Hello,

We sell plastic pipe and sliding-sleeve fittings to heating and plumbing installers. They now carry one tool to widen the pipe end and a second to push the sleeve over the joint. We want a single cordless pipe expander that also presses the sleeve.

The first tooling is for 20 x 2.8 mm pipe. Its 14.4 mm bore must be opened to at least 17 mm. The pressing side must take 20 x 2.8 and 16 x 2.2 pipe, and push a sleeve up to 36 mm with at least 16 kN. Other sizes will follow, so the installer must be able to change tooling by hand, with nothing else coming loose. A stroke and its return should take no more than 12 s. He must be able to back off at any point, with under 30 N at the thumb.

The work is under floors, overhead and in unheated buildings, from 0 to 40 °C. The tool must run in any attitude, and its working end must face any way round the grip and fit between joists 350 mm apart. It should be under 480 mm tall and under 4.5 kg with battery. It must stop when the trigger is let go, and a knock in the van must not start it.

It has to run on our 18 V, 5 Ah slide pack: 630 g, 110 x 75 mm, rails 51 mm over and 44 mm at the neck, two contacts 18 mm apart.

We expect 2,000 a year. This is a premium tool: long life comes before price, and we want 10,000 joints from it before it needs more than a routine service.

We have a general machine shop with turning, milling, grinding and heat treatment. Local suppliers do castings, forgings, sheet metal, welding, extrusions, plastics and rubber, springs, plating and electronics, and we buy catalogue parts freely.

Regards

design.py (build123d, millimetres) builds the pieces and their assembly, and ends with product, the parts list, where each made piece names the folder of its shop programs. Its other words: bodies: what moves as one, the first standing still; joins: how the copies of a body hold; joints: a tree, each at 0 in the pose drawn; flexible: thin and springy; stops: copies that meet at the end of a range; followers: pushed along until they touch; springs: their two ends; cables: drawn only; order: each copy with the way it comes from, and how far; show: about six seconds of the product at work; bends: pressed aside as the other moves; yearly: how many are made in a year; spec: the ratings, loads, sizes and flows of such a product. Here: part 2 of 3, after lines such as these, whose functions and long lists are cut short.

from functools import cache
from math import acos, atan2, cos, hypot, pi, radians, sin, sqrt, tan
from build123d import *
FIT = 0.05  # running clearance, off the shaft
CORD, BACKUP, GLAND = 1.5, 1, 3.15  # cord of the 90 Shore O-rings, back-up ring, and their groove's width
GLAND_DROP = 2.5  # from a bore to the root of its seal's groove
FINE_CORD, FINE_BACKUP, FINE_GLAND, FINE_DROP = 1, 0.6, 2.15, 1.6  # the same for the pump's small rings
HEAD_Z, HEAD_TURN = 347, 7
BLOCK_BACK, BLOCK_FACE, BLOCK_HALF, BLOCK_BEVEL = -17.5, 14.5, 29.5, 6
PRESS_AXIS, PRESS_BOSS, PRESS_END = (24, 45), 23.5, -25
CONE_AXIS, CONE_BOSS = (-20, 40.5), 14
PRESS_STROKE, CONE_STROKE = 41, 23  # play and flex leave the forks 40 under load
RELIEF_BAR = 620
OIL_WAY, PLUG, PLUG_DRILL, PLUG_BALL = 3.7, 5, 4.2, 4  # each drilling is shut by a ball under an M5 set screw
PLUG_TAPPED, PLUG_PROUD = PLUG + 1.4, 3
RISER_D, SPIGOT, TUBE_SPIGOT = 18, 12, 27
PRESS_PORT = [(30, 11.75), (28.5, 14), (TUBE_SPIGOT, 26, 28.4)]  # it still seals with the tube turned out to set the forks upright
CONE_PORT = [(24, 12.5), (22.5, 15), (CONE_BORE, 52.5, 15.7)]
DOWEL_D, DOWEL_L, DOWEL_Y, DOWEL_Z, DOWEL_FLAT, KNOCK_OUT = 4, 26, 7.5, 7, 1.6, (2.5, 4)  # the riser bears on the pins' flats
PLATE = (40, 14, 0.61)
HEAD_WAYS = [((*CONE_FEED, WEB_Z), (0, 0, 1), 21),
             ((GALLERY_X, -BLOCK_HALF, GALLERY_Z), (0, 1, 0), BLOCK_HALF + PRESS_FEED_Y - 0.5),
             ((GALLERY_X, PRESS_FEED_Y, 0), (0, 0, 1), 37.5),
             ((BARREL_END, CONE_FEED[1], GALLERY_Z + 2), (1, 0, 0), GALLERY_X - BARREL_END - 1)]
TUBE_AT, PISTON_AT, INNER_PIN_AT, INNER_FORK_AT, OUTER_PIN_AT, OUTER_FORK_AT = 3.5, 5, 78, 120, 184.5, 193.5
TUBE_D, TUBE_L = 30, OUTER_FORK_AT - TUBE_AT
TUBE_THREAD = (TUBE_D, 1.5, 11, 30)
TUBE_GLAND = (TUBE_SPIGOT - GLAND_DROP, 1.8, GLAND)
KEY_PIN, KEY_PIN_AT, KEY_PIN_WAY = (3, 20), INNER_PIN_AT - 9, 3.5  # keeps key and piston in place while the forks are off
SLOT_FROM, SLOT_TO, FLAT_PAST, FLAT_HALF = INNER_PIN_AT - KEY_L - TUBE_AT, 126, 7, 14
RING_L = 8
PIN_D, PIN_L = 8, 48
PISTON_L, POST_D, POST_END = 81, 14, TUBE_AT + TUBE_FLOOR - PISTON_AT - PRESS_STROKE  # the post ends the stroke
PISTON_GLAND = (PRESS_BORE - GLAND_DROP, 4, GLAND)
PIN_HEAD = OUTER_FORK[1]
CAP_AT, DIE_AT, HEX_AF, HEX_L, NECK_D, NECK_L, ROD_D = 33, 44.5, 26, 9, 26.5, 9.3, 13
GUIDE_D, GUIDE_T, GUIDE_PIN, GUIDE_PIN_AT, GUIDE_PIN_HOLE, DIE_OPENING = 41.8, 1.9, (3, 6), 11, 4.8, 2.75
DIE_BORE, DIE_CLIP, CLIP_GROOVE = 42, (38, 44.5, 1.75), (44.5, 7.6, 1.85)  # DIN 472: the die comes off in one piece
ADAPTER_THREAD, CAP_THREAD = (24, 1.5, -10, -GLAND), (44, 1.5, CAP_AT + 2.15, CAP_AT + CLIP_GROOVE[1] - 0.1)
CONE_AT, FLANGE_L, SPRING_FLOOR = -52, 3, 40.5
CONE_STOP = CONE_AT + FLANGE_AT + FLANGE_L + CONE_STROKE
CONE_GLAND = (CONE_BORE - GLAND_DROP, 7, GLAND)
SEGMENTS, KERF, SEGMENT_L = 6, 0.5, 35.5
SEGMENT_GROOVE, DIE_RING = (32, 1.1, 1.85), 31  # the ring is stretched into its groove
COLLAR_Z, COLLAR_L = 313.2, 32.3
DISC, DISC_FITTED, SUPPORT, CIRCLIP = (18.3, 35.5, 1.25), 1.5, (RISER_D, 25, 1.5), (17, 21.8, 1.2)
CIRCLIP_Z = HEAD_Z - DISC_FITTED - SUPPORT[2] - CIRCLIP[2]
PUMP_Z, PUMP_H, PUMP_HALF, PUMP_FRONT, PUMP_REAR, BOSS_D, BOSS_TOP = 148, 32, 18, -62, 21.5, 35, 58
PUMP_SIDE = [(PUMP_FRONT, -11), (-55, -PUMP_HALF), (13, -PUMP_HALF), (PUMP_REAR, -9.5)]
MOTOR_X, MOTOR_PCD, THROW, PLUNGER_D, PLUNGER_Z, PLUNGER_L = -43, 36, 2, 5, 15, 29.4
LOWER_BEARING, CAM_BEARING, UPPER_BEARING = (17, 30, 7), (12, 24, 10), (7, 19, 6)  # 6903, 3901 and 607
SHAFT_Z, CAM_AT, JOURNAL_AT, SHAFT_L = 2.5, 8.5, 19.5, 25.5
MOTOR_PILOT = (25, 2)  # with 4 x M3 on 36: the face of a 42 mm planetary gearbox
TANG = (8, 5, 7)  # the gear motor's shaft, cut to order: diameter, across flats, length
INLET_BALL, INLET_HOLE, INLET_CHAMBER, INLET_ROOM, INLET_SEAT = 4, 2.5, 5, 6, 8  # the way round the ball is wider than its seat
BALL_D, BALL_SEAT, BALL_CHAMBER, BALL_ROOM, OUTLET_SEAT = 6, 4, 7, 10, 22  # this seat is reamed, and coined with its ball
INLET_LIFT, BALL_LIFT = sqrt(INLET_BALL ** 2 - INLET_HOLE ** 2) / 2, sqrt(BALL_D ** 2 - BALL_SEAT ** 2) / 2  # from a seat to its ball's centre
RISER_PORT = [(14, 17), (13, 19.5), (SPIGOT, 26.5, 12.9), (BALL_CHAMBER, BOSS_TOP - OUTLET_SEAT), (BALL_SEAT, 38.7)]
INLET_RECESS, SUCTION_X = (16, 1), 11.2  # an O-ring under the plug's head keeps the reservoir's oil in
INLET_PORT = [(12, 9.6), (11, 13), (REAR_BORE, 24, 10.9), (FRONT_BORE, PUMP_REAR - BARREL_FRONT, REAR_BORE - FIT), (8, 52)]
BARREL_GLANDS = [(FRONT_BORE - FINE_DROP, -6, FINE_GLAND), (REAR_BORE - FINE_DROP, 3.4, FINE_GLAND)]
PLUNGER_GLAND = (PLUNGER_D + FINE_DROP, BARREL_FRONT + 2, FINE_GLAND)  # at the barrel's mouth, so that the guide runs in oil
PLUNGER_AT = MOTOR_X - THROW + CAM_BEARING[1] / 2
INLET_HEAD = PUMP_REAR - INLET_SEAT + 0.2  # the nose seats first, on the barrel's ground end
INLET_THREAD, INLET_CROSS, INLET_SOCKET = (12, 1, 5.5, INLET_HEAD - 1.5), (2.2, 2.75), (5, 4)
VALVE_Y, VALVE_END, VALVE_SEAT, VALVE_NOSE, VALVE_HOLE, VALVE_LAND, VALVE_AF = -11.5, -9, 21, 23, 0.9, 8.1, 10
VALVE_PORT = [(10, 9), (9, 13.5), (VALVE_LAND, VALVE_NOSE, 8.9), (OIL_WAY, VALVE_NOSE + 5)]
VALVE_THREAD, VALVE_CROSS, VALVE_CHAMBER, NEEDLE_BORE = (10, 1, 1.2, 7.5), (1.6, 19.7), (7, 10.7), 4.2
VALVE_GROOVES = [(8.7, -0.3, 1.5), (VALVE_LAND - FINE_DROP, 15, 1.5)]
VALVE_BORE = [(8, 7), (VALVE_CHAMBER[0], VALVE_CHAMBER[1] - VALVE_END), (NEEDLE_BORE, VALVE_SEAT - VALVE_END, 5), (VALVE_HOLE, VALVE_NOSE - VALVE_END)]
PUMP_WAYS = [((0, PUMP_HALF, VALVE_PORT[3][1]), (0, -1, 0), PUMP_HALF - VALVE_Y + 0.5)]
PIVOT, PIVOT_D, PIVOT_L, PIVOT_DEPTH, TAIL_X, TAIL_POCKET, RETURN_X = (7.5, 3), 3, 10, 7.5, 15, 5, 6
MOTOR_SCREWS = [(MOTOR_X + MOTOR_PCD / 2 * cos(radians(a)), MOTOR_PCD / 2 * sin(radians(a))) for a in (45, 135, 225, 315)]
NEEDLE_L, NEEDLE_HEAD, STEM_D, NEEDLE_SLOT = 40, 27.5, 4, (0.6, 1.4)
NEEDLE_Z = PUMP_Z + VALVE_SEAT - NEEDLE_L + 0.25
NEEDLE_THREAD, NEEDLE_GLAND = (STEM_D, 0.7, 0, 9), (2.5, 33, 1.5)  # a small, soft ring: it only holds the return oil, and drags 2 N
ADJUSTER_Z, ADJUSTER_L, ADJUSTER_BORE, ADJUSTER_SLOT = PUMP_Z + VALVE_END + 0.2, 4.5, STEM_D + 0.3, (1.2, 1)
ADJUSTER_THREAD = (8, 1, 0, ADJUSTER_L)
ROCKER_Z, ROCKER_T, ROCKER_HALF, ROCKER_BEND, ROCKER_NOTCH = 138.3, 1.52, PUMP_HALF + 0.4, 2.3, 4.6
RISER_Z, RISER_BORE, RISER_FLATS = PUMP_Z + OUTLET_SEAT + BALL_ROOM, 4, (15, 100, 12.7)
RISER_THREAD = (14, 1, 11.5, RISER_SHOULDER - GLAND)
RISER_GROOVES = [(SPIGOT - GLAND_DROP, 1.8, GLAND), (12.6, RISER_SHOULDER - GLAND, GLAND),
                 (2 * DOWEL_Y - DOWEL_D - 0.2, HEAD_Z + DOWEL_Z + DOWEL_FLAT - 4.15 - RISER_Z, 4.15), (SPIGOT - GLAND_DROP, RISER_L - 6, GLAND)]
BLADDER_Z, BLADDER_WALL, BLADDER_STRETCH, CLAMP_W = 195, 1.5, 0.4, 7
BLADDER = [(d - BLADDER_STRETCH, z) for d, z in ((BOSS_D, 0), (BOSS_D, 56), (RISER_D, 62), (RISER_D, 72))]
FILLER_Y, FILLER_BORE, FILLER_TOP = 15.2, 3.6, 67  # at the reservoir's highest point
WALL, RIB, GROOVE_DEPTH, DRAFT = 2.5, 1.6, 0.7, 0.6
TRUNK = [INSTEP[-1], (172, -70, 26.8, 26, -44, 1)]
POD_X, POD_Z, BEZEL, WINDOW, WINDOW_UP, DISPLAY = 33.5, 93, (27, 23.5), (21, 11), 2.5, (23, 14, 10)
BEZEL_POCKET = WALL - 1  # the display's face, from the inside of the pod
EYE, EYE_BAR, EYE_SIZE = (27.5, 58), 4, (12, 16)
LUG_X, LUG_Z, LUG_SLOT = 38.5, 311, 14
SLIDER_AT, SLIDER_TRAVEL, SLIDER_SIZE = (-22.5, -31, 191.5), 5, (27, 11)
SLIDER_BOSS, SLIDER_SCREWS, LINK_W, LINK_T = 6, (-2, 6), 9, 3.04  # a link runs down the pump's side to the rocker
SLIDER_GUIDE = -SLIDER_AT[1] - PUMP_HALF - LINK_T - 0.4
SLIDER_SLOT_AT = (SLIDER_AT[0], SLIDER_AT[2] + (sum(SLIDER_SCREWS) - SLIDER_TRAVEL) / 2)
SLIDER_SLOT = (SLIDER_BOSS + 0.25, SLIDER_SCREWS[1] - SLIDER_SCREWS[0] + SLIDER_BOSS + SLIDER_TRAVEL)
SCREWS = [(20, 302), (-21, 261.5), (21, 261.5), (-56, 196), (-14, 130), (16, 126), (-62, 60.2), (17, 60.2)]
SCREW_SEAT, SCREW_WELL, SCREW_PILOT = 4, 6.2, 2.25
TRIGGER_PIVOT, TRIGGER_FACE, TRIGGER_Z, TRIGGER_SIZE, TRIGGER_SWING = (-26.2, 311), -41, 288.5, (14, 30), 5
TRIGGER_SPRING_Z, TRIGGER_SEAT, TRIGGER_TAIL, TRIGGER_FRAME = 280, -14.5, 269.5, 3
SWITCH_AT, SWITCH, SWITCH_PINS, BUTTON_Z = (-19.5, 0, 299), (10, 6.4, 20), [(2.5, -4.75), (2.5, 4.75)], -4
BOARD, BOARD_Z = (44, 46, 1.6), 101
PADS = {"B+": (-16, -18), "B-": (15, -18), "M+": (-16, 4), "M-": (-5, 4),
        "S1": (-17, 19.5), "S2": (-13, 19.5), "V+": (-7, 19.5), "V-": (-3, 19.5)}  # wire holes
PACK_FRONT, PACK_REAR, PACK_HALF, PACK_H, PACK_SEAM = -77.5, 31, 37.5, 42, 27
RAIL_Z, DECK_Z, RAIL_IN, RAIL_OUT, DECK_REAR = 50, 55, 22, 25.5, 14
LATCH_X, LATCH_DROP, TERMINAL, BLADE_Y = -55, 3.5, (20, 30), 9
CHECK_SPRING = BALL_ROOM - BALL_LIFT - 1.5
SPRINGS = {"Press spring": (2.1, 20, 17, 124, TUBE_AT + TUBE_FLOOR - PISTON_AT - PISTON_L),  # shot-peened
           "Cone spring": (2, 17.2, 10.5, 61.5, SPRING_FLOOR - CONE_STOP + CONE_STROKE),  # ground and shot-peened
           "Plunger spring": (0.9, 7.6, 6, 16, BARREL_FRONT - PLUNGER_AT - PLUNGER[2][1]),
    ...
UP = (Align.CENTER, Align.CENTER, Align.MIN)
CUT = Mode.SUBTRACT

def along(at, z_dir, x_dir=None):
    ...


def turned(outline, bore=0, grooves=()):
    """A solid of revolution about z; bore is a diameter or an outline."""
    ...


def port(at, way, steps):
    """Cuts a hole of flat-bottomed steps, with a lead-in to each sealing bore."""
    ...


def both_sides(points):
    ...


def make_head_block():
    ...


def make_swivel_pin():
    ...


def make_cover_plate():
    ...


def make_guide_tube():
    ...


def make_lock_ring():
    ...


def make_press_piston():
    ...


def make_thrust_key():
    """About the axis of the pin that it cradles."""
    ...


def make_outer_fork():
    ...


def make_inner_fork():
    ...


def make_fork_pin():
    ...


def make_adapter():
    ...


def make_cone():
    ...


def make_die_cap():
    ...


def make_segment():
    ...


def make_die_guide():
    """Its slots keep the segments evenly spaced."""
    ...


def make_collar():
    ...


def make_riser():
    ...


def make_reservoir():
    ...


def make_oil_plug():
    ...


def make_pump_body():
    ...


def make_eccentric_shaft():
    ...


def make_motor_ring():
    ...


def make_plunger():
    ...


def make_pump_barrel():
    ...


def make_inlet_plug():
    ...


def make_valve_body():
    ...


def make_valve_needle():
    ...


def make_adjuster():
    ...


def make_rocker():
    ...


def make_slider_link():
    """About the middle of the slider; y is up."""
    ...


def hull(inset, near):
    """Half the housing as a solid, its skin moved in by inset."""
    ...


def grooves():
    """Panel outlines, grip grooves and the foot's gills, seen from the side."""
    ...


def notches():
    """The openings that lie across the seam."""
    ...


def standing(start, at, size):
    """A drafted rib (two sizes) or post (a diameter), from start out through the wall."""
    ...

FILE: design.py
def fittings(near):
    """Ribs, bosses and posts inside a half."""
    stop = TRIGGER_PIVOT[0] + TRIGGER_FRAME + (TRIGGER_PIVOT[1] - TRIGGER_TAIL) * sin(radians(TRIGGER_SWING))
    ribs = [(0, (-25.5, DECK_Z + 1.4), (92, 1.8)),  # floor over the battery
            (0, (EYE[0] - EYE_SIZE[0] / 2 - 1.1, EYE[1]), (RIB, EYE_SIZE[1] + 3)),  # pocket behind the strap eye
            *[(0, (EYE[0], EYE[1] + side * (EYE_SIZE[1] / 2 + 1.1)), (EYE_SIZE[0] + 3, RIB)) for side in (-1, 1)],
            (RAIL_IN + 0.3, (-13, RAIL_Z - 1.5), (70, 2.4)),  # battery rail
            (0, (-46, 120), (52, RIB)),  # motor cradle
            (0, (-49, PUMP_Z - 1.05), (46, RIB)), (0, (-3, PUMP_Z + PUMP_H + 1.05), (64, RIB)),  # under and over the pump
            (0, (-52, PUMP_Z + 26), (40, RIB)),  # round the pump's nose
            (0, (stop + RIB / 2, TRIGGER_SPRING_Z - 3), (RIB, 17)), (0, (TRIGGER_SEAT + RIB / 2, TRIGGER_SPRING_Z), (RIB, 10)),
            (0, (TRIGGER_PIVOT[0] - 2, TRIGGER_TAIL + 1), (4, 3)),  # the trigger's tail rests here
            (7, (POD_X - 1 - DISPLAY[2] - RIB / 2 - 0.1, POD_Z + WINDOW_UP), (RIB, 12)),  # behind the display
            (BOARD[0] / 2 - 2, (-BOARD[2] / 2, BOARD_Z), (5, BOARD[1] + 3.5))]  # board slot
    if near:  # the slider's guide
        ribs.append((-SLIDER_AT[1] - SLIDER_GUIDE, SLIDER_SLOT_AT, (SLIDER_SLOT[0] + 2 * RIB, SLIDER_SLOT[1] + 2 * RIB)))
    posts = [(SWITCH[1] / 2 + 0.1, (SWITCH_AT[0] + x, SWITCH_AT[2] + z), 3.8) for x, z in SWITCH_PINS]
    posts += [(0.5, at, 2.3) for _, at, _ in posts] + [(TRIGGER_SIZE[0] / 2 + 0.2, TRIGGER_PIVOT, 6), (0, EYE, EYE_BAR - 0.4)]
    posts += [(-1.2, at, 6.4) if near else (0, at, 10) for at in SCREWS]
    with BuildPart() as part:
        add([standing(*feature) for feature in ribs + posts])
        for x, z, d in ((MOTOR_X, 120, 38.4), (MOTOR_X, PUMP_Z - 1, 42.4), (0, PUMP_Z + PUMP_H + 1, BOSS_D + 0.2)):
            with Locations((x, 0, z)):
                Cylinder(d / 2, 4, mode=CUT)
        with BuildSketch(Plane.XY.offset(PUMP_Z + 24)):
            Polygon(*both_sides(PUMP_SIDE), align=None)
            offset(amount=0.1, kind=Kind.INTERSECTION)
        extrude(amount=4, mode=CUT)
        with Locations((-20, 0, PUMP_Z + PUMP_H + 1)):  # way for the rocker and the wires
            Box(36, 80, 4, mode=CUT)
        with Locations((0, 0, DECK_Z)):
            Box(TERMINAL[0] + 0.3, TERMINAL[1] + 0.3, 8, mode=CUT)
        with Locations((LATCH_X, 0, DECK_Z)):
            Box(6.4, 21, 8, mode=CUT)
        with Locations((-BOARD[2] / 2, 0, BOARD_Z)):
            Box(BOARD[2] + 0.2, BOARD[0] + 0.3, BOARD[1] + 0.3, mode=CUT)
        port((stop - 1, 0, TRIGGER_SPRING_Z), (1, 0, 0), [(7, 4)])
        add(hull(WALL / 2, near).fuse(Solid.make_box(200, 2, 400, Plane((-100, 0, 0)))), mode=Mode.INTERSECT)
        with BuildPart(mode=CUT):  # holes, cored down to the wall
            for (x, z), d in [(TRIGGER_PIVOT, 3.25)] + [(at, SCREW_PILOT) for at in SCREWS if near]:
                with Locations(along((x, 2, z), (0, -1, 0))):
                    depth = 2 - hull(WALL, near).find_intersection_points(Axis((x, -50, z), (0, 1, 0)))[0][0].Y
                    Cone(d / 2 + 0.08, d / 2 + 0.08 - depth * tan(radians(DRAFT)), depth - 0.5, align=UP)
    return part.part


def screw_wells(grow=0):
    return [standing(SCREW_SEAT - grow, at, SCREW_WELL + 2 * grow) for at in SCREWS]

def housing_half(near):
    with BuildPart() as part:
        add(hull(0, near))
        with BuildPart(mode=CUT):
            with BuildSketch(Plane.XZ.offset(-1)):
                add(grooves())
            extrude(amount=40)
            add(hull(GROOVE_DEPTH, near), mode=CUT)
        with BuildSketch(Plane.XZ.offset(TRUNK[0][3] - 0.4)), Locations((-15, 125)):  # label field
            RectangleRounded(21, 52, 1)
        extrude(amount=1, mode=CUT)
        with BuildPart() as lug:
            with BuildSketch(Plane.XZ), Locations((LUG_X - 6, LUG_Z)):
                RectangleRounded(12, 17, 3.5)
            extrude(amount=11, taper=1)
            fillet(lug.edges().group_by(Axis.Y)[0], 2)
        add(hull(WALL, near), mode=CUT)
        add(fittings(near))
        add(notches(), mode=CUT)
        with BuildSketch(Plane.XZ):  # the battery's way in
            Polygon((-80, 40), (-46.5, 40), (-57, DECK_Z + 0.1), (-80, DECK_Z + 0.1), align=None)
        extrude(amount=40, taper=DRAFT, mode=CUT)
        with BuildSketch(Plane.XZ.offset(12)):  # motor vent
            with Locations((-49.5, 104)):
                with GridLocations(0, 7, 1, 4):
                    Rectangle(40, 2.2, rotation=-50)
                Rectangle(14, 21, mode=Mode.INTERSECT)
        extrude(amount=20, mode=CUT)
        if near:
            with BuildSketch(Plane.XZ.offset(20)), Locations(SLIDER_SLOT_AT):
                Rectangle(*SLIDER_SLOT)
            extrude(amount=20, mode=CUT)
        else:
            add(screw_wells(), mode=CUT)
            with Locations(*[along((x, 0, z), (0, 1, 0)) for x, z in SCREWS]):  # sockets for the near half's bosses
                CounterBoreHole(1.6, 3.3, 1.2, SCREW_SEAT + 1)
    return part.part


def make_near_housing():
    return housing_half(True)


def make_far_housing():
    return housing_half(False).mirror(Plane.XZ)


def trigger_cup(inset):
    with BuildPart() as part:
        with BuildSketch(Plane.YZ), Locations((0, TRIGGER_Z - TRIGGER_PIVOT[1])):
            RectangleRounded(TRIGGER_SIZE[0] - 2 * inset, TRIGGER_SIZE[1] - 2 * inset, 3.5 - inset)
        extrude(amount=TRIGGER_PIVOT[0] - TRIGGER_FACE - inset, dir=(-1, 0, 0))
        draft(part.faces().sort_by(Axis.X)[1:-1], Plane.YZ, -2)
        fillet(part.edges().group_by(Axis.X)[0], 2 - inset)
    return part.part


def make_trigger():
    """About its pivot, which lies along y."""
    face, middle, (width, height) = TRIGGER_FACE - TRIGGER_PIVOT[0], TRIGGER_Z - TRIGGER_PIVOT[1], TRIGGER_SIZE
    with BuildPart() as part:
        add(trigger_cup(0))
        with Locations(*[(face + 0.3, 0, middle + 3 * k) for k in range(-3, 4)]):  # finger ribs
            Cylinder(0.8, 8, rotation=(90, 0, 0))
        add(trigger_cup(RIB), mode=CUT)
        Box(2, width, RIB - middle - height / 2, align=(Align.MAX, Align.CENTER, Align.MAX))  # neck
        with BuildSketch(Plane.YZ):  # two rails from the pivot to the tail
            Rectangle(width, TRIGGER_PIVOT[1] - TRIGGER_TAIL, align=(Align.CENTER, Align.MAX))
            Rectangle(width - 2 * RIB, height / 2 - middle - RIB, align=(Align.CENTER, Align.MAX), mode=CUT)
        extrude(amount=TRIGGER_FRAME)
        Cylinder(1.5, width + 8, rotation=(90, 0, 0))
        for z, length in ((SWITCH_AT[2] + BUTTON_Z, -face - RIB - 0.1), (TRIGGER_SPRING_Z, 4)):  # pegs for switch and spring
            with Locations(along((face + RIB, 0, z - TRIGGER_PIVOT[1]), (1, 0, 0))):
                Cone(1.8, 1.5, length, align=UP)
    return part.part


def make_slider():
    """Its back lies on y = 0; the link, screwed to its bosses, keeps it in its slot."""
    with BuildPart() as part:
        with BuildSketch(Plane.XZ):
            SlotOverall(*SLIDER_SIZE, rotation=90)
        extrude(amount=3, taper=3)
        fillet(part.edges().group_by(Axis.Y)[0], 1)
        with Locations(*[(0, -4.7, 2.8 * k) for k in range(-3, 4)]):  # thumb ribs
            Cylinder(2, 12, rotation=(0, 90, 0), mode=CUT)
        with BuildSketch(Plane.XZ):  # screw bosses and web
            with Locations(*[(0, at) for at in SLIDER_SCREWS]):
                Circle(SLIDER_BOSS / 2)
            with Locations((0, sum(SLIDER_SCREWS) / 2)):
                Rectangle(RIB, SLIDER_SCREWS[1] - SLIDER_SCREWS[0])
        extrude(amount=-SLIDER_GUIDE - 0.2, taper=DRAFT)
        with BuildSketch(Plane.XZ.offset(-SLIDER_GUIDE - 0.2)), Locations(*[(0, at) for at in SLIDER_SCREWS]):
            Circle(SCREW_PILOT / 2 + 0.08)
        extrude(amount=SLIDER_GUIDE - 0.5, taper=DRAFT, mode=CUT)
    return part.part


def make_bezel():
    """z = 0 is the inside of the pod's wall."""
    with BuildPart() as part:
        with BuildSketch():
            RectangleRounded(*BEZEL, 2.5)
        extrude(amount=WALL + 1.2, taper=1)
        chamfer(part.edges().group_by(Axis.Z)[-1], 0.5)
        with BuildSketch():
            RectangleRounded(BEZEL[0] - 5, BEZEL[1] + 3, 1)
        extrude(amount=-1.2)
        with BuildSketch(Plane.XY.offset(-1.2)):
            with Locations((0, WINDOW_UP)):
                Rectangle(DISPLAY[0] + 0.3, DISPLAY[1] + 0.3)
            with Locations((0, -8)):
                Rectangle(19, 4)
        extrude(amount=BEZEL_POCKET + 1.2, mode=CUT)
        with BuildSketch(), Locations((0, WINDOW_UP)):
            RectangleRounded(*WINDOW, 0.6)
        extrude(amount=WALL + 2, taper=-8, mode=CUT)
    return part.part


def make_board():
    with BuildPart() as part:
        Box(*BOARD, align=UP)
    return part.part


def make_spring(name):
    wire, outer, _, _, fitted = SPRINGS[name]
    return turned([(outer, 0), (outer, fitted)], outer - 2 * wire)


# ---- Bought parts

def make_battery():
    middle, length = (PACK_FRONT + PACK_REAR) / 2, PACK_REAR - PACK_FRONT
    with BuildPart() as part:
        with BuildSketch(Plane.XZ) as side:
            with Locations((middle, PACK_H / 2)):
                Rectangle(length, PACK_H)
            chamfer(side.vertices(), 7)
            fillet(side.vertices(), 6)
        extrude(amount=PACK_HALF, both=True)
        fillet(part.edges().group_by(Axis.Y)[0] + part.edges().group_by(Axis.Y)[-1], 3.5)
        with Locations((PACK_REAR, 0, PACK_H / 2)):  # recess between two bumpers
            Box(5, 40, PACK_H, mode=CUT)
        with Locations(*[(PACK_REAR - 3.5, y, 3) for y in (-20, 20)]):
            add(turned([(8, 0), (10, 1.5), (10, 30), (4, 36)]))
        with BuildSketch(Plane.XY.offset(PACK_SEAM)), Locations((middle, 0)):  # the case's seam
            Rectangle(length + 10, 2 * PACK_HALF + 10)
            RectangleRounded(length - 0.8, 2 * PACK_HALF - 0.8, 3.1, mode=CUT)
        extrude(amount=0.5, mode=CUT)
        for plane in (Plane.XZ.offset(PACK_HALF), Plane.XZ.offset(-PACK_HALF)):
            with BuildSketch(plane), Locations((middle, PACK_H / 2)):  # label field and grip notches
                RectangleRounded(89, 28, 6)
                with GridLocations(21, PACK_H - 2, 4, 2):
                    Rectangle(11, 7)
            extrude(amount=0.6, both=True, mode=CUT)
        with BuildPart() as nose:
            with BuildSketch(Plane.XZ):
                Polygon((-76, 34), (-44, 34), (-57.5, DECK_Z - 0.6), (-66, DECK_Z - 0.6), (-76, 43), align=None)
            extrude(amount=33, both=True)
            fillet(nose.edges().filter_by_position(Axis.X, -77, -70).filter_by_position(Axis.Z, 36, 60), 4)
        for half, z in ((RAIL_IN, PACK_H), (RAIL_OUT, RAIL_Z)):  # deck and rails
            with Locations((DECK_REAR, 0, z)):
                Box(76, 2 * half, DECK_Z - 0.3 - z, align=(Align.MAX, Align.CENTER, Align.MIN))
        with Locations(*[(DECK_REAR, y, DECK_Z) for y in (-BLADE_Y, BLADE_Y)]):
            Box(44, 1, 20, mode=CUT)
        with Locations((DECK_REAR, 0, DECK_Z)):
            Box(2 * DECK_REAR + TERMINAL[0] + 4, TERMINAL[1] + 5, 3.4, mode=CUT)
        with Locations((LATCH_X + 3.2, 0, 44.5 - LATCH_DROP)):
            Box(30, 20.4, 20, align=(Align.MAX, Align.CENTER, Align.MIN), mode=CUT)
    return part.part


def make_battery_latch():
    with BuildPart() as part:
        with BuildSketch(Plane.XZ):
            Polygon((-20.5, -10.5), (3, -10.5), (3, 0), (-1.5, 2.8), (-3, 2.8), (-3, -0.5), (-12, -0.5), align=None)
        extrude(amount=10, both=True)
    return part.part


def make_terminal():
    with BuildPart() as part:
        with Locations((0, 0, 1.4)):
            Box(TERMINAL[0] + 3, TERMINAL[1] + 4, 5)
            Box(TERMINAL[0] + 4, TERMINAL[1] + 4, 2.5, mode=CUT)
            Box(*TERMINAL, 2.5)
        with Locations((0, -BLADE_Y), (0, BLADE_Y)):
            Box(14, 1, 8, align=(Align.CENTER, Align.CENTER, Align.MAX))  # blades
            Box(6, 1, 9, align=UP)  # tabs
    return part.part


def make_gear_motor():
    with BuildPart() as part:
        add(turned([(13, -82), (13, -79), (36, -79), (38, -78), (38, -23), (42, -23), (42, 0), (MOTOR_PILOT[0], 0), MOTOR_PILOT]))
        port((0, 0, MOTOR_PILOT[1]), (0, 0, -1), [(TANG[0] + 0.1, 14)])
        for x, y in MOTOR_SCREWS:
            port((x - MOTOR_X, y, 0), (0, 0, -1), [(3, 10)])
        with Locations((0, -14, -81), (0, 14, -81)):
            Box(4, 0.6, 5)
    return part.part


def make_motor_shaft():
    with BuildPart() as part:
        add(turned([(TANG[0], -11.9), (TANG[0], SHAFT_Z + TANG[2] - 0.5)]))
        with Locations(*[(0, side * ((TANG[1] - FIT) / 2 + 1), -0.5) for side in (-1, 1)]):
            Box(10, 2, 10, align=UP, mode=CUT)
    return part.part


def make_switch():
    with BuildPart() as part:
        Box(*SWITCH)
        with Locations(*[(x, 0, z) for x, z in SWITCH_PINS]):
            Cylinder(1.25, 10, rotation=(90, 0, 0), mode=CUT)
        port((-SWITCH[0] / 2, 0, BUTTON_Z), (1, 0, 0), [(3.1, 3.3)])
        with Locations((6, 0, -8), (6, 0, 0)):
            Box(4, 2.8, 0.5)
    return part.part


def make_display():
    with BuildPart() as part:
        Box(*DISPLAY, align=(Align.CENTER, Align.CENTER, Align.MAX))
    return part.part


def make_strap_clip():
    with BuildPart() as part:
        with BuildSketch(Plane.XZ):
            Circle(EYE_BAR / 2 + 1.2)
            Rectangle(13, 3.6, align=(Align.MIN, Align.CENTER))
            Circle(EYE_BAR / 2 + 0.2, mode=CUT)
        extrude(amount=2.5, both=True)
        add(make_strap(), mode=CUT)
    return part.part


def make_strap():
    with BuildPart() as part:
        with BuildSketch(Plane.XZ.rotated((0, 0, -28)).offset(-5.3)):
            for shrink, mode in ((0, Mode.ADD), (1.2, CUT)):
                with BuildLine():
                    Spline((10 + 6 * shrink, 1.1 - 2.5 * shrink), (25 - shrink, -7 - shrink / 2), (35 - shrink, -27), (48 - shrink, -53), (46, -57.5 + shrink),
                           (39 + shrink, -53), (26 + shrink, -36), (22 + shrink, -12), (10 + 6 * shrink, -1.1 - shrink))
                    Line((10 + 6 * shrink, -1.1 - shrink), (10 + 6 * shrink, 1.1 - 2.5 * shrink))
                make_face(mode=mode)
        extrude(amount=5, both=True)
    return part.part


def ring(bore, outside, width):
    return turned([(outside, 0), (outside, width)], bore)


def circlip(bore, outside, thick, lugs_at):
    with BuildPart() as part:
        add(ring(bore, outside, thick))
        with Locations((lugs_at, 0)):  # lugs for the pliers
            Box(3.6, 9, thick, align=UP)
            Box(10, 1.5, thick, align=UP, mode=CUT)
            with GridLocations(0, 5.2, 1, 2):
                Hole(1)
    return part.part


def make_disc_spring():
    """As fitted; free, it stands 2.25 high."""
    bore, outside, thick = DISC
    return turned([(outside, DISC_FITTED - thick), (outside, DISC_FITTED)], [(bore, 0), (bore, thick)])


def bearing_rings(bore, outside, width):
    race = bore + 0.32 * (outside - bore)
    return ring(bore, race, width), ring(race + 0.1, outside, width)


def o_ring(bore, cord=CORD):
    return Torus((bore + cord) / 2, cord / 2)


def backup(bore, drop=GLAND_DROP, thick=BACKUP):
    with BuildPart() as part:
        add(ring(bore, bore + drop, thick))
        with Locations((bore / 2, 0, thick / 2)):
            Box(4, 8, 0.1, rotation=(22, 0, 0), mode=CUT)  # scarf cut
    return part.part


def dowel(d, length):
    return turned([(0.8 * d, 0), (d, 0.1 * d), (d, length - 0.1 * d), (0.8 * d, length)])


def socket_screw(outline, key):
    with BuildPart() as part:
        add(turned(outline))
        with BuildSketch(Plane.XY.offset(outline[-1][1])):
            RegularPolygon(key / 2, 6, major_radius=False)
        extrude(amount=-1.9, mode=CUT)
    return part.part


def tapping_screw(length):
    return socket_screw([(0.6, -length), (2.9, 2.3 - length), (2.9, 0), (5.5, 0), (5.5, 1.4), (3.6, 2.4)], 2)


def make_nut():
    with BuildPart() as part:
        with BuildSketch():
            RegularPolygon(3.5, 6, major_radius=False, rotation=30)
            Circle(STEM_D / 2, mode=CUT)
        extrude(amount=5)
    return part.part


# ---- Places

HEAD = Pos(0, 0, HEAD_Z) * Rot(0, 0, HEAD_TURN)
PRESS = HEAD * along((0, *PRESS_AXIS), (-1, 0, 0), (0, 0, 1))
EXPANDER = HEAD * along((BLOCK_FACE, *CONE_AXIS), (1, 0, 0), (0, 0, 1))
PUMP = Pos(0, 0, PUMP_Z)
SHAFT = PUMP * Pos(MOTOR_X, 0, SHAFT_Z)
BARREL = PUMP * along((0, 0, PLUNGER_Z), (1, 0, 0), (0, 0, 1))
VALVE = PUMP * Pos(0, VALVE_Y)
NEEDLE_PLACE = Pos(0, VALVE_Y, NEEDLE_Z)
BOARD_PLACE = along((0, 0, BOARD_Z), (-1, 0, 0), (0, -1, 0))
POD = along((POD_X - WALL, 0, POD_Z), (1, 0, 0), (0, 1, 0))
LINK = Pos(SLIDER_AT) * along((0, SLIDER_GUIDE + 0.2, 0), (0, 1, 0), (-1, 0, 0))
FLIP = Rot(180, 0, 0)
NEEDLE_WASHER = Pos(0, VALVE_Y, ROCKER_Z - ROCKER_T - 0.2) * FLIP
SEGMENT_PLACES = [EXPANDER * Pos(0, 0, DIE_AT) * Rot(0, 0, 15 + 360 * k / SEGMENTS) for k in range(SEGMENTS)]
PIN_PLACES = [PRESS * along((0, PIN_HEAD, at), (0, -1, 0), (0, 0, ball)) for at, ball in ((OUTER_PIN_AT, -1), (INNER_PIN_AT, 1))]
PLUG_PLACES = [frame * along(at, -Vector(way)) for frame, ways in ((HEAD, HEAD_WAYS), (PUMP, PUMP_WAYS)) for at, way, _ in ways]


def up(z):
    return Pos(0, 0, z)


def spot(place, *at):
    return list((place * Pos(*at)).position)


def way(place, *direction):
    return list((place * Pos(*direction)).position - place.position)


# Glands: where each begins, with the oil behind it.
GLANDS = {"Tube": [PRESS * up(TUBE_AT + TUBE_GLAND[1])], "Piston": [PRESS * up(PISTON_AT + PISTON_GLAND[1])],
          "Cone": [EXPANDER * up(CONE_AT + CONE_GLAND[1])],
          "Riser": [up(RISER_Z + RISER_GROOVES[0][1]), up(RISER_Z + RISER_GROOVES[3][1] + GLAND) * FLIP]}
FINE_GLANDS = {"Plunger": BARREL * up(PLUNGER_GLAND[1] + FINE_GLAND) * FLIP,
               "Front barrel": BARREL * up(BARREL_GLANDS[0][1] + FINE_GLAND) * FLIP, "Rear barrel": BARREL * up(BARREL_GLANDS[1][1])}
FINE_SEALS = {"Plunger": PLUNGER_D, "Front barrel": BARREL_GLANDS[0][0], "Rear barrel": BARREL_GLANDS[1][0]}
SEAL, BACKING, FINE_SEAL, FINE_BACKING = up(1.1), up(GLAND - BACKUP), up(0.75), up(FINE_GLAND - FINE_BACKUP)


def fine_seal(name):
    return FINE_GLANDS[name] * FINE_SEAL * o_ring(FINE_SEALS[name], FINE_CORD)

def fine_backup(name):
    return FINE_GLANDS[name] * FINE_BACKING * backup(FINE_SEALS[name], FINE_DROP, FINE_BACKUP)


if __name__ == "__main__":
    segment, fork_pin, swivel_pin = make_segment(), make_fork_pin(), make_swivel_pin()
    lower, cam, upper = (bearing_rings(*size) for size in (LOWER_BEARING, CAM_BEARING, UPPER_BEARING))
    plug, long_plug = (socket_screw([(3.8, -length), (PLUG, 0.6 - length), (PLUG, 0)], 2.5) for length in (PLUG, PLUG + PLUG_PROUD))
    motor_screw = socket_screw([(2.3, -40), (3, -39.6), (3, 0), (5.5, 0), (5.5, 3)], 2.5)
    case_screw = tapping_screw(13)
    assembly = Compound(children=[
        Location() * make_near_housing(),  # Near housing-1
        Location() * make_far_housing(),  # Far housing-1
        *[along((x, SCREW_SEAT, z), (0, 1, 0)) * case_screw for x, z in SCREWS],  # Housing screw
        Location() * make_battery(),  # Battery-1
        Pos(LATCH_X, 0, DECK_Z) * make_battery_latch(),  # Battery latch-1
        up(DECK_Z) * make_terminal(),  # Battery terminal-1
        BOARD_PLACE * make_board(),  # Board-1
        POD * make_bezel(),  # Bezel-1
        POD * Pos(0, WINDOW_UP, BEZEL_POCKET) * make_display(),  # Display-1
        Pos(EYE[0], 0, EYE[1]) * make_strap_clip(),  # Strap clip-1
        Pos(EYE[0], 0, EYE[1]) * make_strap(),  # Strap-1
        Pos(TRIGGER_PIVOT[0], 0, TRIGGER_PIVOT[1]) * make_trigger(),  # Trigger-1
        along((TRIGGER_SEAT, 0, TRIGGER_SPRING_Z), (-1, 0, 0)) * make_spring("Trigger spring"),  # Trigger spring-1
        Pos(SWITCH_AT) * make_switch(),  # Switch-1
        Pos(SWITCH_AT) * along((-SWITCH[0] / 2 - 1.5, 0, BUTTON_Z), (1, 0, 0)) * dowel(3, 3.3),  # Switch button-1
        Pos(SLIDER_AT) * make_slider(),  # Slider-1
        LINK * make_slider_link(),  # Slider link-1
        *[LINK * Pos(0, at, LINK_T) * tapping_screw(9.5) for at in SLIDER_SCREWS],  # Slider screw
        PUMP * make_pump_body(),  # Pump body-1
        PUMP * Pos(MOTOR_X, 0) * make_gear_motor(),  # Gear motor-1
        PUMP * Pos(MOTOR_X, 0) * make_motor_shaft(),  # Motor shaft-1
        PUMP * Pos(MOTOR_X, 0) * make_motor_ring(),  # Motor ring-1
        *[PUMP * Pos(x, y, PUMP_H) * motor_screw for x, y in MOTOR_SCREWS],  # Motor screw
        SHAFT * make_eccentric_shaft(),  # Eccentric shaft-1
        SHAFT * lower[0],  # Lower bearing inner-1
        SHAFT * lower[1],  # Lower bearing outer-1
        SHAFT * Pos(-THROW, 0, CAM_AT) * cam[0],  # Cam bearing inner-1
        SHAFT * Pos(-THROW, 0, CAM_AT) * cam[1],  # Cam bearing outer-1
        SHAFT * up(JOURNAL_AT) * upper[0],  # Upper bearing inner-1
        SHAFT * up(JOURNAL_AT) * upper[1],  # Upper bearing outer-1
        BARREL * up(PLUNGER_AT) * make_plunger(),  # Plunger-1
        BARREL * make_pump_barrel(),  # Pump barrel-1
        fine_seal("Plunger"),  # Plunger seal-1
        fine_backup("Plunger"),  # Plunger backup-1
        fine_seal("Front barrel"),  # Front barrel seal-1
        fine_backup("Front barrel"),  # Front barrel backup-1
        fine_seal("Rear barrel"),  # Rear barrel seal-1
        fine_backup("Rear barrel"),  # Rear barrel backup-1
        BARREL * up(PLUNGER_AT + 2) * make_spring("Plunger spring"),  # Plunger spring-1

        BARREL * up(INLET_SEAT) * make_inlet_plug(),  # Inlet plug-1
        BARREL * up((PUMP_REAR - INLET_RECESS[1] + INLET_SEAT + INLET_HEAD) / 2) * o_ring(INLET_THREAD[0]),  # Inlet seal-1
        BARREL * up(INLET_SEAT - INLET_LIFT) * Sphere(INLET_BALL / 2),  # Inlet ball-1
        BARREL * up(INLET_SEAT - INLET_ROOM) * make_spring("Inlet spring"),  # Inlet spring-1
        PUMP * up(OUTLET_SEAT + BALL_LIFT) * Sphere(BALL_D / 2),  # Check ball-1
        up(RISER_Z - CHECK_SPRING) * make_spring("Check spring"),  # Check spring-1
        VALVE * make_valve_body(),  # Valve body-1
        VALVE * up(VALVE_GROOVES[1][1]) * FINE_SEAL * o_ring(VALVE_GROOVES[1][0], FINE_CORD),  # Valve seal-1
        NEEDLE_PLACE * make_valve_needle(),  # Valve needle-1
        NEEDLE_PLACE * up(NEEDLE_GLAND[1]) * FINE_SEAL * o_ring(NEEDLE_GLAND[0], FINE_CORD),  # Needle seal-1
        Pos(0, VALVE_Y, ADJUSTER_Z + ADJUSTER_L) * make_spring("Valve spring"),  # Valve spring-1
        Pos(0, VALVE_Y, ADJUSTER_Z) * make_adjuster(),  # Adjuster-1
        NEEDLE_WASHER * ring(4.3, 9, 0.8),  # Needle washer-1
        NEEDLE_WASHER * up(0.8) * make_nut(),  # Needle nut-1
        up(ROCKER_Z) * make_rocker(),  # Rocker-1
        *[PUMP * along((PIVOT[0], s * (PUMP_HALF - PIVOT_DEPTH), PIVOT[1]), (0, s, 0)) * dowel(PIVOT_D, PIVOT_L) for s in (-1, 1)],  # Rocker pin
        Pos(TAIL_X, 0, ROCKER_Z) * make_spring("Rocker spring"),  # Rocker spring-1
        up(RISER_Z) * make_riser(),  # Riser-1
        *[gland * SEAL * o_ring(SPIGOT - GLAND_DROP) for gland in GLANDS["Riser"]],  # Riser seal
        *[gland * BACKING * backup(SPIGOT - GLAND_DROP) for gland in GLANDS["Riser"]],  # Riser backup
        up(BLADDER_Z) * make_reservoir(),  # Reservoir-1
        Pos(0, FILLER_Y, BLADDER_Z + FILLER_TOP) * make_oil_plug(),  # Oil plug-1
        up(BLADDER_Z + 2) * ring(BOSS_D + 2.3, BOSS_D + 3.5, CLAMP_W),  # Large clamp-1
        up(BLADDER_Z + BLADDER[2][1] + 1.5) * ring(RISER_D + 2.3, RISER_D + 3.5, CLAMP_W),  # Small clamp-1
        up(COLLAR_Z) * make_collar(),  # Collar-1
        up(CIRCLIP_Z) * circlip(*CIRCLIP, CIRCLIP[0] / 2 + 2),  # Circlip-1
        up(CIRCLIP_Z + CIRCLIP[2]) * ring(*SUPPORT),  # Support washer-1
        up(HEAD_Z - DISC_FITTED) * make_disc_spring(),  # Disc spring-1
        HEAD * make_head_block(),  # Head block-1
        PLUG_PLACES[0] * up(PLUG_PROUD) * long_plug,  # Long plug screw-1
        *[place * plug for place in PLUG_PLACES[1:]],  # Plug screw
        *[place * up(-PLUG - PLUG_BALL / 2) * Sphere(PLUG_BALL / 2) for place in PLUG_PLACES],  # Plug ball
        *[HEAD * along((BLOCK_FACE - 0.5, y, DOWEL_Z), (-1, 0, 0), (0, 0, 1)) * swivel_pin for y in (-DOWEL_Y, DOWEL_Y)],  # Swivel pin
        HEAD * along((BLOCK_FACE, 0, PLATE[1] / 2), (1, 0, 0), (0, 1, 0)) * make_cover_plate(),  # Cover plate-1
        PRESS * up(TUBE_AT) * make_guide_tube(),  # Guide tube-1
        GLANDS["Tube"][0] * SEAL * o_ring(TUBE_GLAND[0]),  # Tube seal-1
        GLANDS["Tube"][0] * BACKING * backup(TUBE_GLAND[0]),  # Tube backup-1
        PRESS * up(-PRESS_END) * make_lock_ring(),  # Lock ring-1
        PRESS * up(PISTON_AT) * make_press_piston(),  # Press piston-1
        GLANDS["Piston"][0] * SEAL * o_ring(PISTON_GLAND[0]),  # Piston seal-1
        GLANDS["Piston"][0] * BACKING * backup(PISTON_GLAND[0]),  # Piston backup-1
        PIN_PLACES[1] * up(PIN_HEAD - FLAT_HALF) * make_thrust_key(),  # Thrust key-1
        PRESS * along((-KEY_PIN[1] / 2, 0, KEY_PIN_AT), (1, 0, 0)) * ring(1.8, *KEY_PIN),  # Key pin-1
        PRESS * up(PISTON_AT + PISTON_L) * make_spring("Press spring"),  # Press spring-1
        PRESS * up(OUTER_FORK_AT) * FLIP * make_outer_fork(),  # Outer fork-1
        PRESS * up(INNER_FORK_AT) * FLIP * make_inner_fork(),  # Inner fork-1
        *[place * fork_pin for place in PIN_PLACES],  # Fork pin
        EXPANDER * make_adapter(),  # Adapter-1
        EXPANDER * up(CONE_AT) * make_cone(),  # Cone-1
        GLANDS["Cone"][0] * SEAL * o_ring(CONE_GLAND[0]),  # Cone seal-1
        GLANDS["Cone"][0] * BACKING * backup(CONE_GLAND[0]),  # Cone backup-1
        EXPANDER * up(CONE_STOP - CONE_STROKE) * make_spring("Cone spring"),  # Cone spring-1
        EXPANDER * up(CAP_AT) * make_die_cap(),  # Die cap-1
        *[place * segment for place in SEGMENT_PLACES],  # Segment
        *[place * Pos(-GUIDE_PIN_AT, 0, 0.1 - GUIDE_T) * ring(1.8, *GUIDE_PIN) for place in SEGMENT_PLACES],  # Guide pin
        SEGMENT_PLACES[0] * up(-GUIDE_T) * make_die_guide(),  # Die guide-1
        EXPANDER * up(CAP_AT + CLIP_GROOVE[1] + 0.05) * circlip(*DIE_CLIP, DIE_CLIP[0] / 2 - 0.8),  # Die clip-1
        EXPANDER * up(DIE_AT + SEGMENT_GROOVE[1] + SEGMENT_GROOVE[2] / 2) * o_ring(DIE_RING),  # Die ring-1
    ])


def made(name, material, finish, *threads):
    """A made piece; each thread is (male, thread) about its z axis, or about a place."""
    listed = [{"male": male, "d": d, "pitch": pitch, "from": spot(place, 0, 0, start), "to": spot(place, 0, 0, end)}
              for male, (d, pitch, start, end), place in ((*thread, Location())[:3] for thread in threads)]
    return {name: {"folder": name.lower().replace(" ", "_"), "material": material, "finish": finish, "threads": listed}}


def put(copies, direction, travel, **more):
    return {"put": copies.split(", "), "from": list(direction), "travel": travel, **more}


def joint(name, kind, on, at, axis, reach=None, **more):
    return {"name": name, "type": kind, "on": on, "moves": name, "at": list(at), "axis": list(axis), **({"range": reach} if reach else {}), **more}


def spring(copy, fixed, moving, place, start, sense):
    length = SPRINGS[copy[:-2]][4]
    return {"copy": copy, "from": [fixed, spot(place, 0, 0, start)], "to": [moving, spot(place, 0, 0, start + sense * length)]}


def wire(d, colour, pad, side, *through):
    start = spot(BOARD_PLACE, *PADS[pad], BOARD[2] * (side < 0))
    return {"d": d, "finish": f"{colour} plastic", "through": [["frame", list(at), list(to)] for at, to in [(start, (side, 0, 0)), *through]]}


X, Y, Z = Vector(1, 0, 0), Vector(0, 1, 0), Vector(0, 0, 1)
TO_DIE, ACROSS = Vector(way(HEAD, 1, 0, 0)), Vector(way(HEAD, 0, 1, 0))
STEEL, ALLOY, BLUE, BLACK, RED = "alloy steel 42CrMo4", "aluminium 7075-T6", "#1553c4 anodised aluminium", "#38383b plastic", "#d2402f plastic"
CASE_STEEL = "case-hardening steel 16MnCr5"
GEAR_MOTOR = "planetary gear motor 42 mm, 18 V 250 W, 10:1, 1700 rpm"
PACK = "lithium-ion slide battery pack 18 V 5 Ah with protection and thermistor"
MICROSWITCH, STRAP = "microswitch 20 x 10 x 6.4, 30 V 3 A", "wrist strap with steel clip"
DIE = range(1, SEGMENTS + 1)
PLUGS = {k: (f"Plug ball-{k}", f"Plug screw-{k - 1}" if k > 1 else "Long plug screw-1") for k in range(1, len(PLUG_PLACES) + 1)}
TRIGGER_AT = (TRIGGER_PIVOT[0], 0, TRIGGER_PIVOT[1])
SEALS = {"Tube": TUBE_GLAND[0], "Piston": PISTON_GLAND[0], "Cone": CONE_GLAND[0], "Riser": SPIGOT - GLAND_DROP}


def sealed(name, direction, copy=1):
    return [put(f"{name} backup-{copy}", direction, 20), put(f"{name} seal-{copy}", direction, 20)]


def thrust(bore):
    return round(RELIEF_BAR / 10 * pi / 4 * bore ** 2)


def plugged(k):
    return [put(copy, way(PLUG_PLACES[k - 1], 0, 0, 1), 15) for copy in PLUGS[k]]


product = {
    "name": "Cordless PEX expander and sleeve press",
    "yearly": 2000,
    # It is held in use and laid on its side between joints; stood on its battery, it tips at 7 degrees
    "pieces": {
        **made("Near housing", "PA6-GF30", BLACK), **made("Far housing", "PA6-GF30", BLACK),
        **made("Trigger", "PC-ABS", BLACK), **made("Slider", "PC-ABS", RED), **made("Bezel", "PC-ABS", RED),
        **made("Reservoir", "rubber NBR", "black rubber"), **made("Board", "FR4", "green plastic"),
        **made("Head block", ALLOY, BLUE, (False, (TUBE_D, 1.5, 0, PRESS_PORT[0][1]), along((PRESS_END, *PRESS_AXIS), X)),
               (False, (*ADAPTER_THREAD[:2], 0, CONE_PORT[0][1]), along((BLOCK_FACE, *CONE_AXIS), -X))),
        **made("Collar", "aluminium 6061-T6", BLUE), **made("Motor ring", "aluminium 6061-T6", "aluminium"),
        **made("Cover plate", "aluminium 5052-H32", "#4a403e anodised aluminium"),
        **made("Lock ring", "aluminium 6061-T6", "#c8322f anodised aluminium", (False, (*TUBE_THREAD[:2], 0, RING_L))),
        **made("Guide tube", STEEL, "chrome", (True, TUBE_THREAD)),
        **made("Press piston", STEEL, "steel"), **made("Thrust key", STEEL, "blackened steel"),

        **made("Swivel pin", "tool steel O1", "steel"), **made("Oil plug", "brass C360", "brass"),
        **made("Outer fork", STEEL, "satin nickel"), **made("Inner fork", STEEL, "satin nickel"),
        **made("Adapter", STEEL, "blackened steel", (True, ADAPTER_THREAD), (True, CAP_THREAD)),
        **made("Cone", "tool steel O1", "steel"), **made("Segment", STEEL, "chrome"),
        **made("Die cap", "steel C45", "chrome", (False, (*CAP_THREAD[:2], 0, CLIP_GROOVE[1]))),
        **made("Pump body", STEEL, "blackened steel", (False, (*RISER_THREAD[:2], 0, RISER_PORT[0][1]), along((0, 0, BOSS_TOP), -Z)),
               (False, (*INLET_THREAD[:2], 0, INLET_PORT[0][1]), along((PUMP_REAR, 0, PLUNGER_Z), -X)),
               (False, (*VALVE_THREAD[:2], 0, VALVE_PORT[0][1]), Pos(0, VALVE_Y))),
        **made("Riser", STEEL, "blackened steel", (True, RISER_THREAD)),
        **made("Eccentric shaft", CASE_STEEL, "steel"),
        **made("Plunger", "bearing steel 100Cr6", "steel"), **made("Pump barrel", "bearing steel 100Cr6", "steel"),
        **made("Inlet plug", CASE_STEEL, "steel", (True, INLET_THREAD)), **made("Valve needle", CASE_STEEL, "steel", (True, NEEDLE_THREAD)),
        **made("Valve body", CASE_STEEL, "steel", (True, VALVE_THREAD), (False, (*ADJUSTER_THREAD[:2], VALVE_END, VALVE_END + VALVE_BORE[0][1]))),
        **made("Slider link", "mild steel S235", "zinc steel"),
        **made("Adjuster", "free-cutting steel 11SMnPb30", "blackened steel", (True, ADJUSTER_THREAD)),
        **made("Rocker", "steel C45", "blackened steel"), **made("Die guide", "steel C45", "blackened steel"),
        **{name: made(name, "spring steel", "blackened steel")[name] for name in SPRINGS},
        "Battery": {"bought": PACK, "finish": BLACK, "material": "PC-ABS", "grams": 630},
        "Battery latch": {"bought": PACK, "finish": BLACK, "material": "PC-ABS", "grams": 5},
        "Battery terminal": {"bought": "battery terminal block, 2 blades, 30 A", "finish": "black plastic", "material": "PA6", "grams": 10},
        "Display": {"bought": "LED battery voltmeter module 0.36 inch, 23 x 14 x 10, 5 to 30 V 0.2 W", "finish": "#5c4c4c plastic", "material": "PC", "grams": 4},
        "Strap": {"bought": STRAP, "finish": "black fabric", "material": "fabric", "grams": 3},
        "Strap clip": {"bought": STRAP, "finish": "chrome", "material": "stainless steel 304", "grams": 2},
        "Switch": {"bought": MICROSWITCH, "finish": "black plastic", "material": "PA6", "grams": 2},
        "Switch button": {"bought": MICROSWITCH, "finish": "red plastic", "material": "PA6", "grams": 0.1},
        "Gear motor": {"bought": GEAR_MOTOR, "finish": "zinc steel", "material": "steel", "grams": 400,
                       "threads": [{"male": False, "d": 3, "pitch": 0.5, "from": [x - MOTOR_X, y, 0], "to": [x - MOTOR_X, y, -10]} for x, y in MOTOR_SCREWS]},
        "Motor shaft": {"bought": GEAR_MOTOR, "finish": "steel", "material": "steel", "grams": 7},
        **{f"{name} bearing {half}": {"bought": size, "material": "bearing steel 100Cr6", "finish": "steel"} for half in ("inner", "outer")
           for name, size in (("Lower", "BEARING 6903"), ("Cam", "double-row ball bearing 3901, 12 x 24 x 10"), ("Upper", "BEARING 607"))},
        **{f"{name} seal": {"bought": f"ORING {bore}x{CORD}", "material": "rubber NBR"}
           for name, bore in {**SEALS, "Inlet": INLET_THREAD[0]}.items()},
        **{f"{name} seal": {"bought": f"ORING {bore:g}x{FINE_CORD}", "material": "rubber NBR"}
           for name, bore in {**FINE_SEALS, "Valve": VALVE_GROOVES[1][0], "Needle": NEEDLE_GLAND[0]}.items()},
        **{f"{name} backup": {"bought": f"split back-up ring {bore:g} x {bore + drop:g} x {thick}", "material": "PTFE", "finish": "white plastic", "flexible": True}
           for seals, drop, thick in ((SEALS, GLAND_DROP, BACKUP), (FINE_SEALS, FINE_DROP, FINE_BACKUP)) for name, bore in seals.items()},
        "Die ring": {"bought": f"ORING {DIE_RING}x{CORD}", "material": "rubber NBR"},
        "Large clamp": {"bought": "stepless ear clamp 38 x 7", "finish": "stainless steel", "material": "stainless steel 304"},
        "Small clamp": {"bought": "stepless ear clamp 21 x 7", "finish": "stainless steel", "material": "stainless steel 304"},
        "Fork pin": {"bought": f"ball-detent pin {PIN_D} x {PIN_L}, hardened to 48 HRC", "finish": "nickel", "material": STEEL},
        "Check ball": {"bought": f"BALL {BALL_D}"}, "Inlet ball": {"bought": f"BALL {INLET_BALL}"}, "Plug ball": {"bought": f"BALL {PLUG_BALL}"},
        "Plug screw": {"bought": "ISO4026 M5x5", "finish": "blackened steel"},
        "Long plug screw": {"bought": "ISO4026 M5x8", "finish": "blackened steel"},
        "Disc spring": {"bought": "disc spring DIN 2093 B 35.5 x 18.3 x 1.25, 2.25 free", "finish": "blackened steel", "material": "spring steel"},
        "Support washer": {"bought": "hardened support washer DIN 988 S 18 x 25 x 1.5", "finish": "steel", "material": "spring steel"},
        "Circlip": {"bought": "circlip DIN 471 18 x 1.2", "finish": "blackened steel", "material": "spring steel", "flexible": True},
        "Die clip": {"bought": "circlip DIN 472 42 x 1.75", "finish": "blackened steel", "material": "spring steel", "flexible": True},
        "Rocker pin": {"bought": f"ISO2338 {PIVOT_D}x{PIVOT_L}"},
        **{name: {"bought": "spring pin ISO 8752 {} x {}".format(*size), "finish": "blackened steel", "material": "spring steel"}
           for name, size in (("Guide pin", GUIDE_PIN), ("Key pin", KEY_PIN))},

        "Slider screw": {"bought": "TAPPING 2.9x9.5"}, "Motor screw": {"bought": "ISO4762 M3x40"},
        "Needle nut": {"bought": "ISO10511 M4"}, "Needle washer": {"bought": "ISO7089 M4"},
        "Housing screw": {"bought": "TAPPING 2.9x13", "finish": "blackened steel"},
    },
    "bodies": {
        "frame": ["Near housing-1"],
        "head": ["Head block-1", "Cover plate-1", "Swivel pin-1", "Swivel pin-2", "Guide tube-1", "Tube seal-1", "Tube backup-1",
                 "Lock ring-1", "Press spring-1", "Outer fork-1", "Fork pin-1", "Adapter-1", "Cone spring-1",
                 "Die cap-1", "Die guide-1", "Die clip-1", "Die ring-1", "Disc spring-1", *PLUGS[1], *PLUGS[2], *PLUGS[3], *PLUGS[4]],
        "press": ["Press piston-1", "Piston seal-1", "Piston backup-1", "Thrust key-1", "Key pin-1", "Inner fork-1", "Fork pin-2"],
        "cone": ["Cone-1", "Cone seal-1", "Cone backup-1"],
        **{f"segment {k}": [f"Segment-{k}", f"Guide pin-{k}"] for k in DIE},
        "motor": ["Motor shaft-1", "Eccentric shaft-1", "Lower bearing inner-1", "Cam bearing inner-1", "Upper bearing inner-1"],
        "roller": ["Cam bearing outer-1"],
        "plunger": ["Plunger-1"],
        "inlet": ["Inlet ball-1"], "outlet": ["Check ball-1"],
        "needle": ["Valve needle-1", "Needle seal-1", "Needle washer-1", "Needle nut-1"],
        "rocker": ["Rocker-1"], "slider": ["Slider-1", "Slider link-1", "Slider screw-1", "Slider screw-2"],
        "trigger": ["Trigger-1"], "button": ["Switch button-1"],
        "battery": ["Battery-1"], "latch": ["Battery latch-1"], "strap": ["Strap clip-1", "Strap-1"],
    },
    # Riser, adapter, valve body, adjuster, inlet plug, plug screws and motor screws are set with thread lock, which is not listed
    "joins": [
        *[[f"{name} bearing inner-1", "Eccentric shaft-1", "press"] for name in ("Lower", "Cam", "Upper")],
        ["Lower bearing outer-1", "Pump body-1", "press"], ["Oil plug-1", "Reservoir-1", "press"],
        *[[f"{name} pin-{k}", seat, "press"] for name, seat in (("Rocker", "Pump body-1"), ("Swivel", "Head block-1")) for k in (1, 2)],
        *[["Key pin-1", other, "press"] for other in ("Press piston-1", "Thrust key-1")],
        *[[f"Guide pin-{k}", f"Segment-{k}", "press"] for k in DIE],  # 3.4 free, drawn closed to the hole
        ["Cover plate-1", "Head block-1", "glue"],
        ["Fork pin-1", "Outer fork-1", "snap"], ["Fork pin-2", "Inner fork-1", "snap"],
        *[["Reservoir-1", other, "clamp"] for other in ("Large clamp-1", "Pump body-1", "Small clamp-1", "Riser-1")],
    ],
    "joints": [
        joint("head", "hinge", "frame", HEAD.position, Z, holds_by=["Disc spring-1", "Support washer-1"]),
        joint("press", "slide", "head", spot(PRESS, 0, 0, INNER_PIN_AT), -TO_DIE, [0, PRESS_STROKE]),
        joint("cone", "slide", "head", EXPANDER.position, TO_DIE, [0, CONE_STROKE]),
        *[joint(f"segment {k}", "slide", "head", place.position, way(place, -1, 0, 0), [0, DIE_OPENING]) for k, place in zip(DIE, SEGMENT_PLACES)],
        joint("motor", "hinge", "frame", SHAFT.position, Z),
        joint("roller", "hinge", "motor", spot(SHAFT, -THROW, 0, CAM_AT), Z),
        joint("plunger", "slide", "frame", BARREL.position, X, [0, 2 * THROW]),
        joint("inlet", "slide", "frame", spot(BARREL, 0, 0, INLET_SEAT), -X, [0, 0.8], holds_by="load"),
        joint("outlet", "slide", "frame", spot(PUMP, 0, 0, OUTLET_SEAT), Z, [0, 1], holds_by="load"),
        joint("slider", "slide", "frame", SLIDER_AT, -Z, [0, SLIDER_TRAVEL]),
        joint("rocker", "hinge", "frame", spot(PUMP, PIVOT[0], 0, PIVOT[1]), -Y, [0, 10]),
        joint("needle", "slide", "frame", NEEDLE_PLACE.position, -Z, [0, 0.9]),
        joint("trigger", "hinge", "frame", TRIGGER_AT, -Y, [0, TRIGGER_SWING]),
        joint("button", "slide", "frame", SWITCH_AT, X, [0, 1.4]),
        joint("battery", "slide", "frame", (0, 0, RAIL_Z), -X, [0, 90], comes_out=True, lifted=True, after={"latch": LATCH_DROP},
              holds_by=["Battery latch-1", "Near housing-1"]),
        joint("strap", "hinge", "frame", (EYE[0], 0, EYE[1]), Y, slack=True),
        joint("latch", "slide", "battery", (LATCH_X, 0, DECK_Z), -Z, [0, LATCH_DROP]),
    ],
    "stops": [
        {"joint": "press", "at": 0, "between": ["Thrust key-1", "Guide tube-1"]},
        {"joint": "press", "at": PRESS_STROKE, "between": ["Press piston-1", "Guide tube-1"]},
        {"joint": "cone", "at": 0, "between": ["Cone-1", "Head block-1"]},
        {"joint": "cone", "at": CONE_STROKE, "between": ["Cone-1", "Adapter-1"]},
        *[{"joint": "slider", "at": at, "between": ["Slider-1", "Near housing-1"]} for at in (0, SLIDER_TRAVEL)],
        *[{"joint": "trigger", "at": at, "between": ["Trigger-1", "Near housing-1"]} for at in (0, TRIGGER_SWING)],
    ],
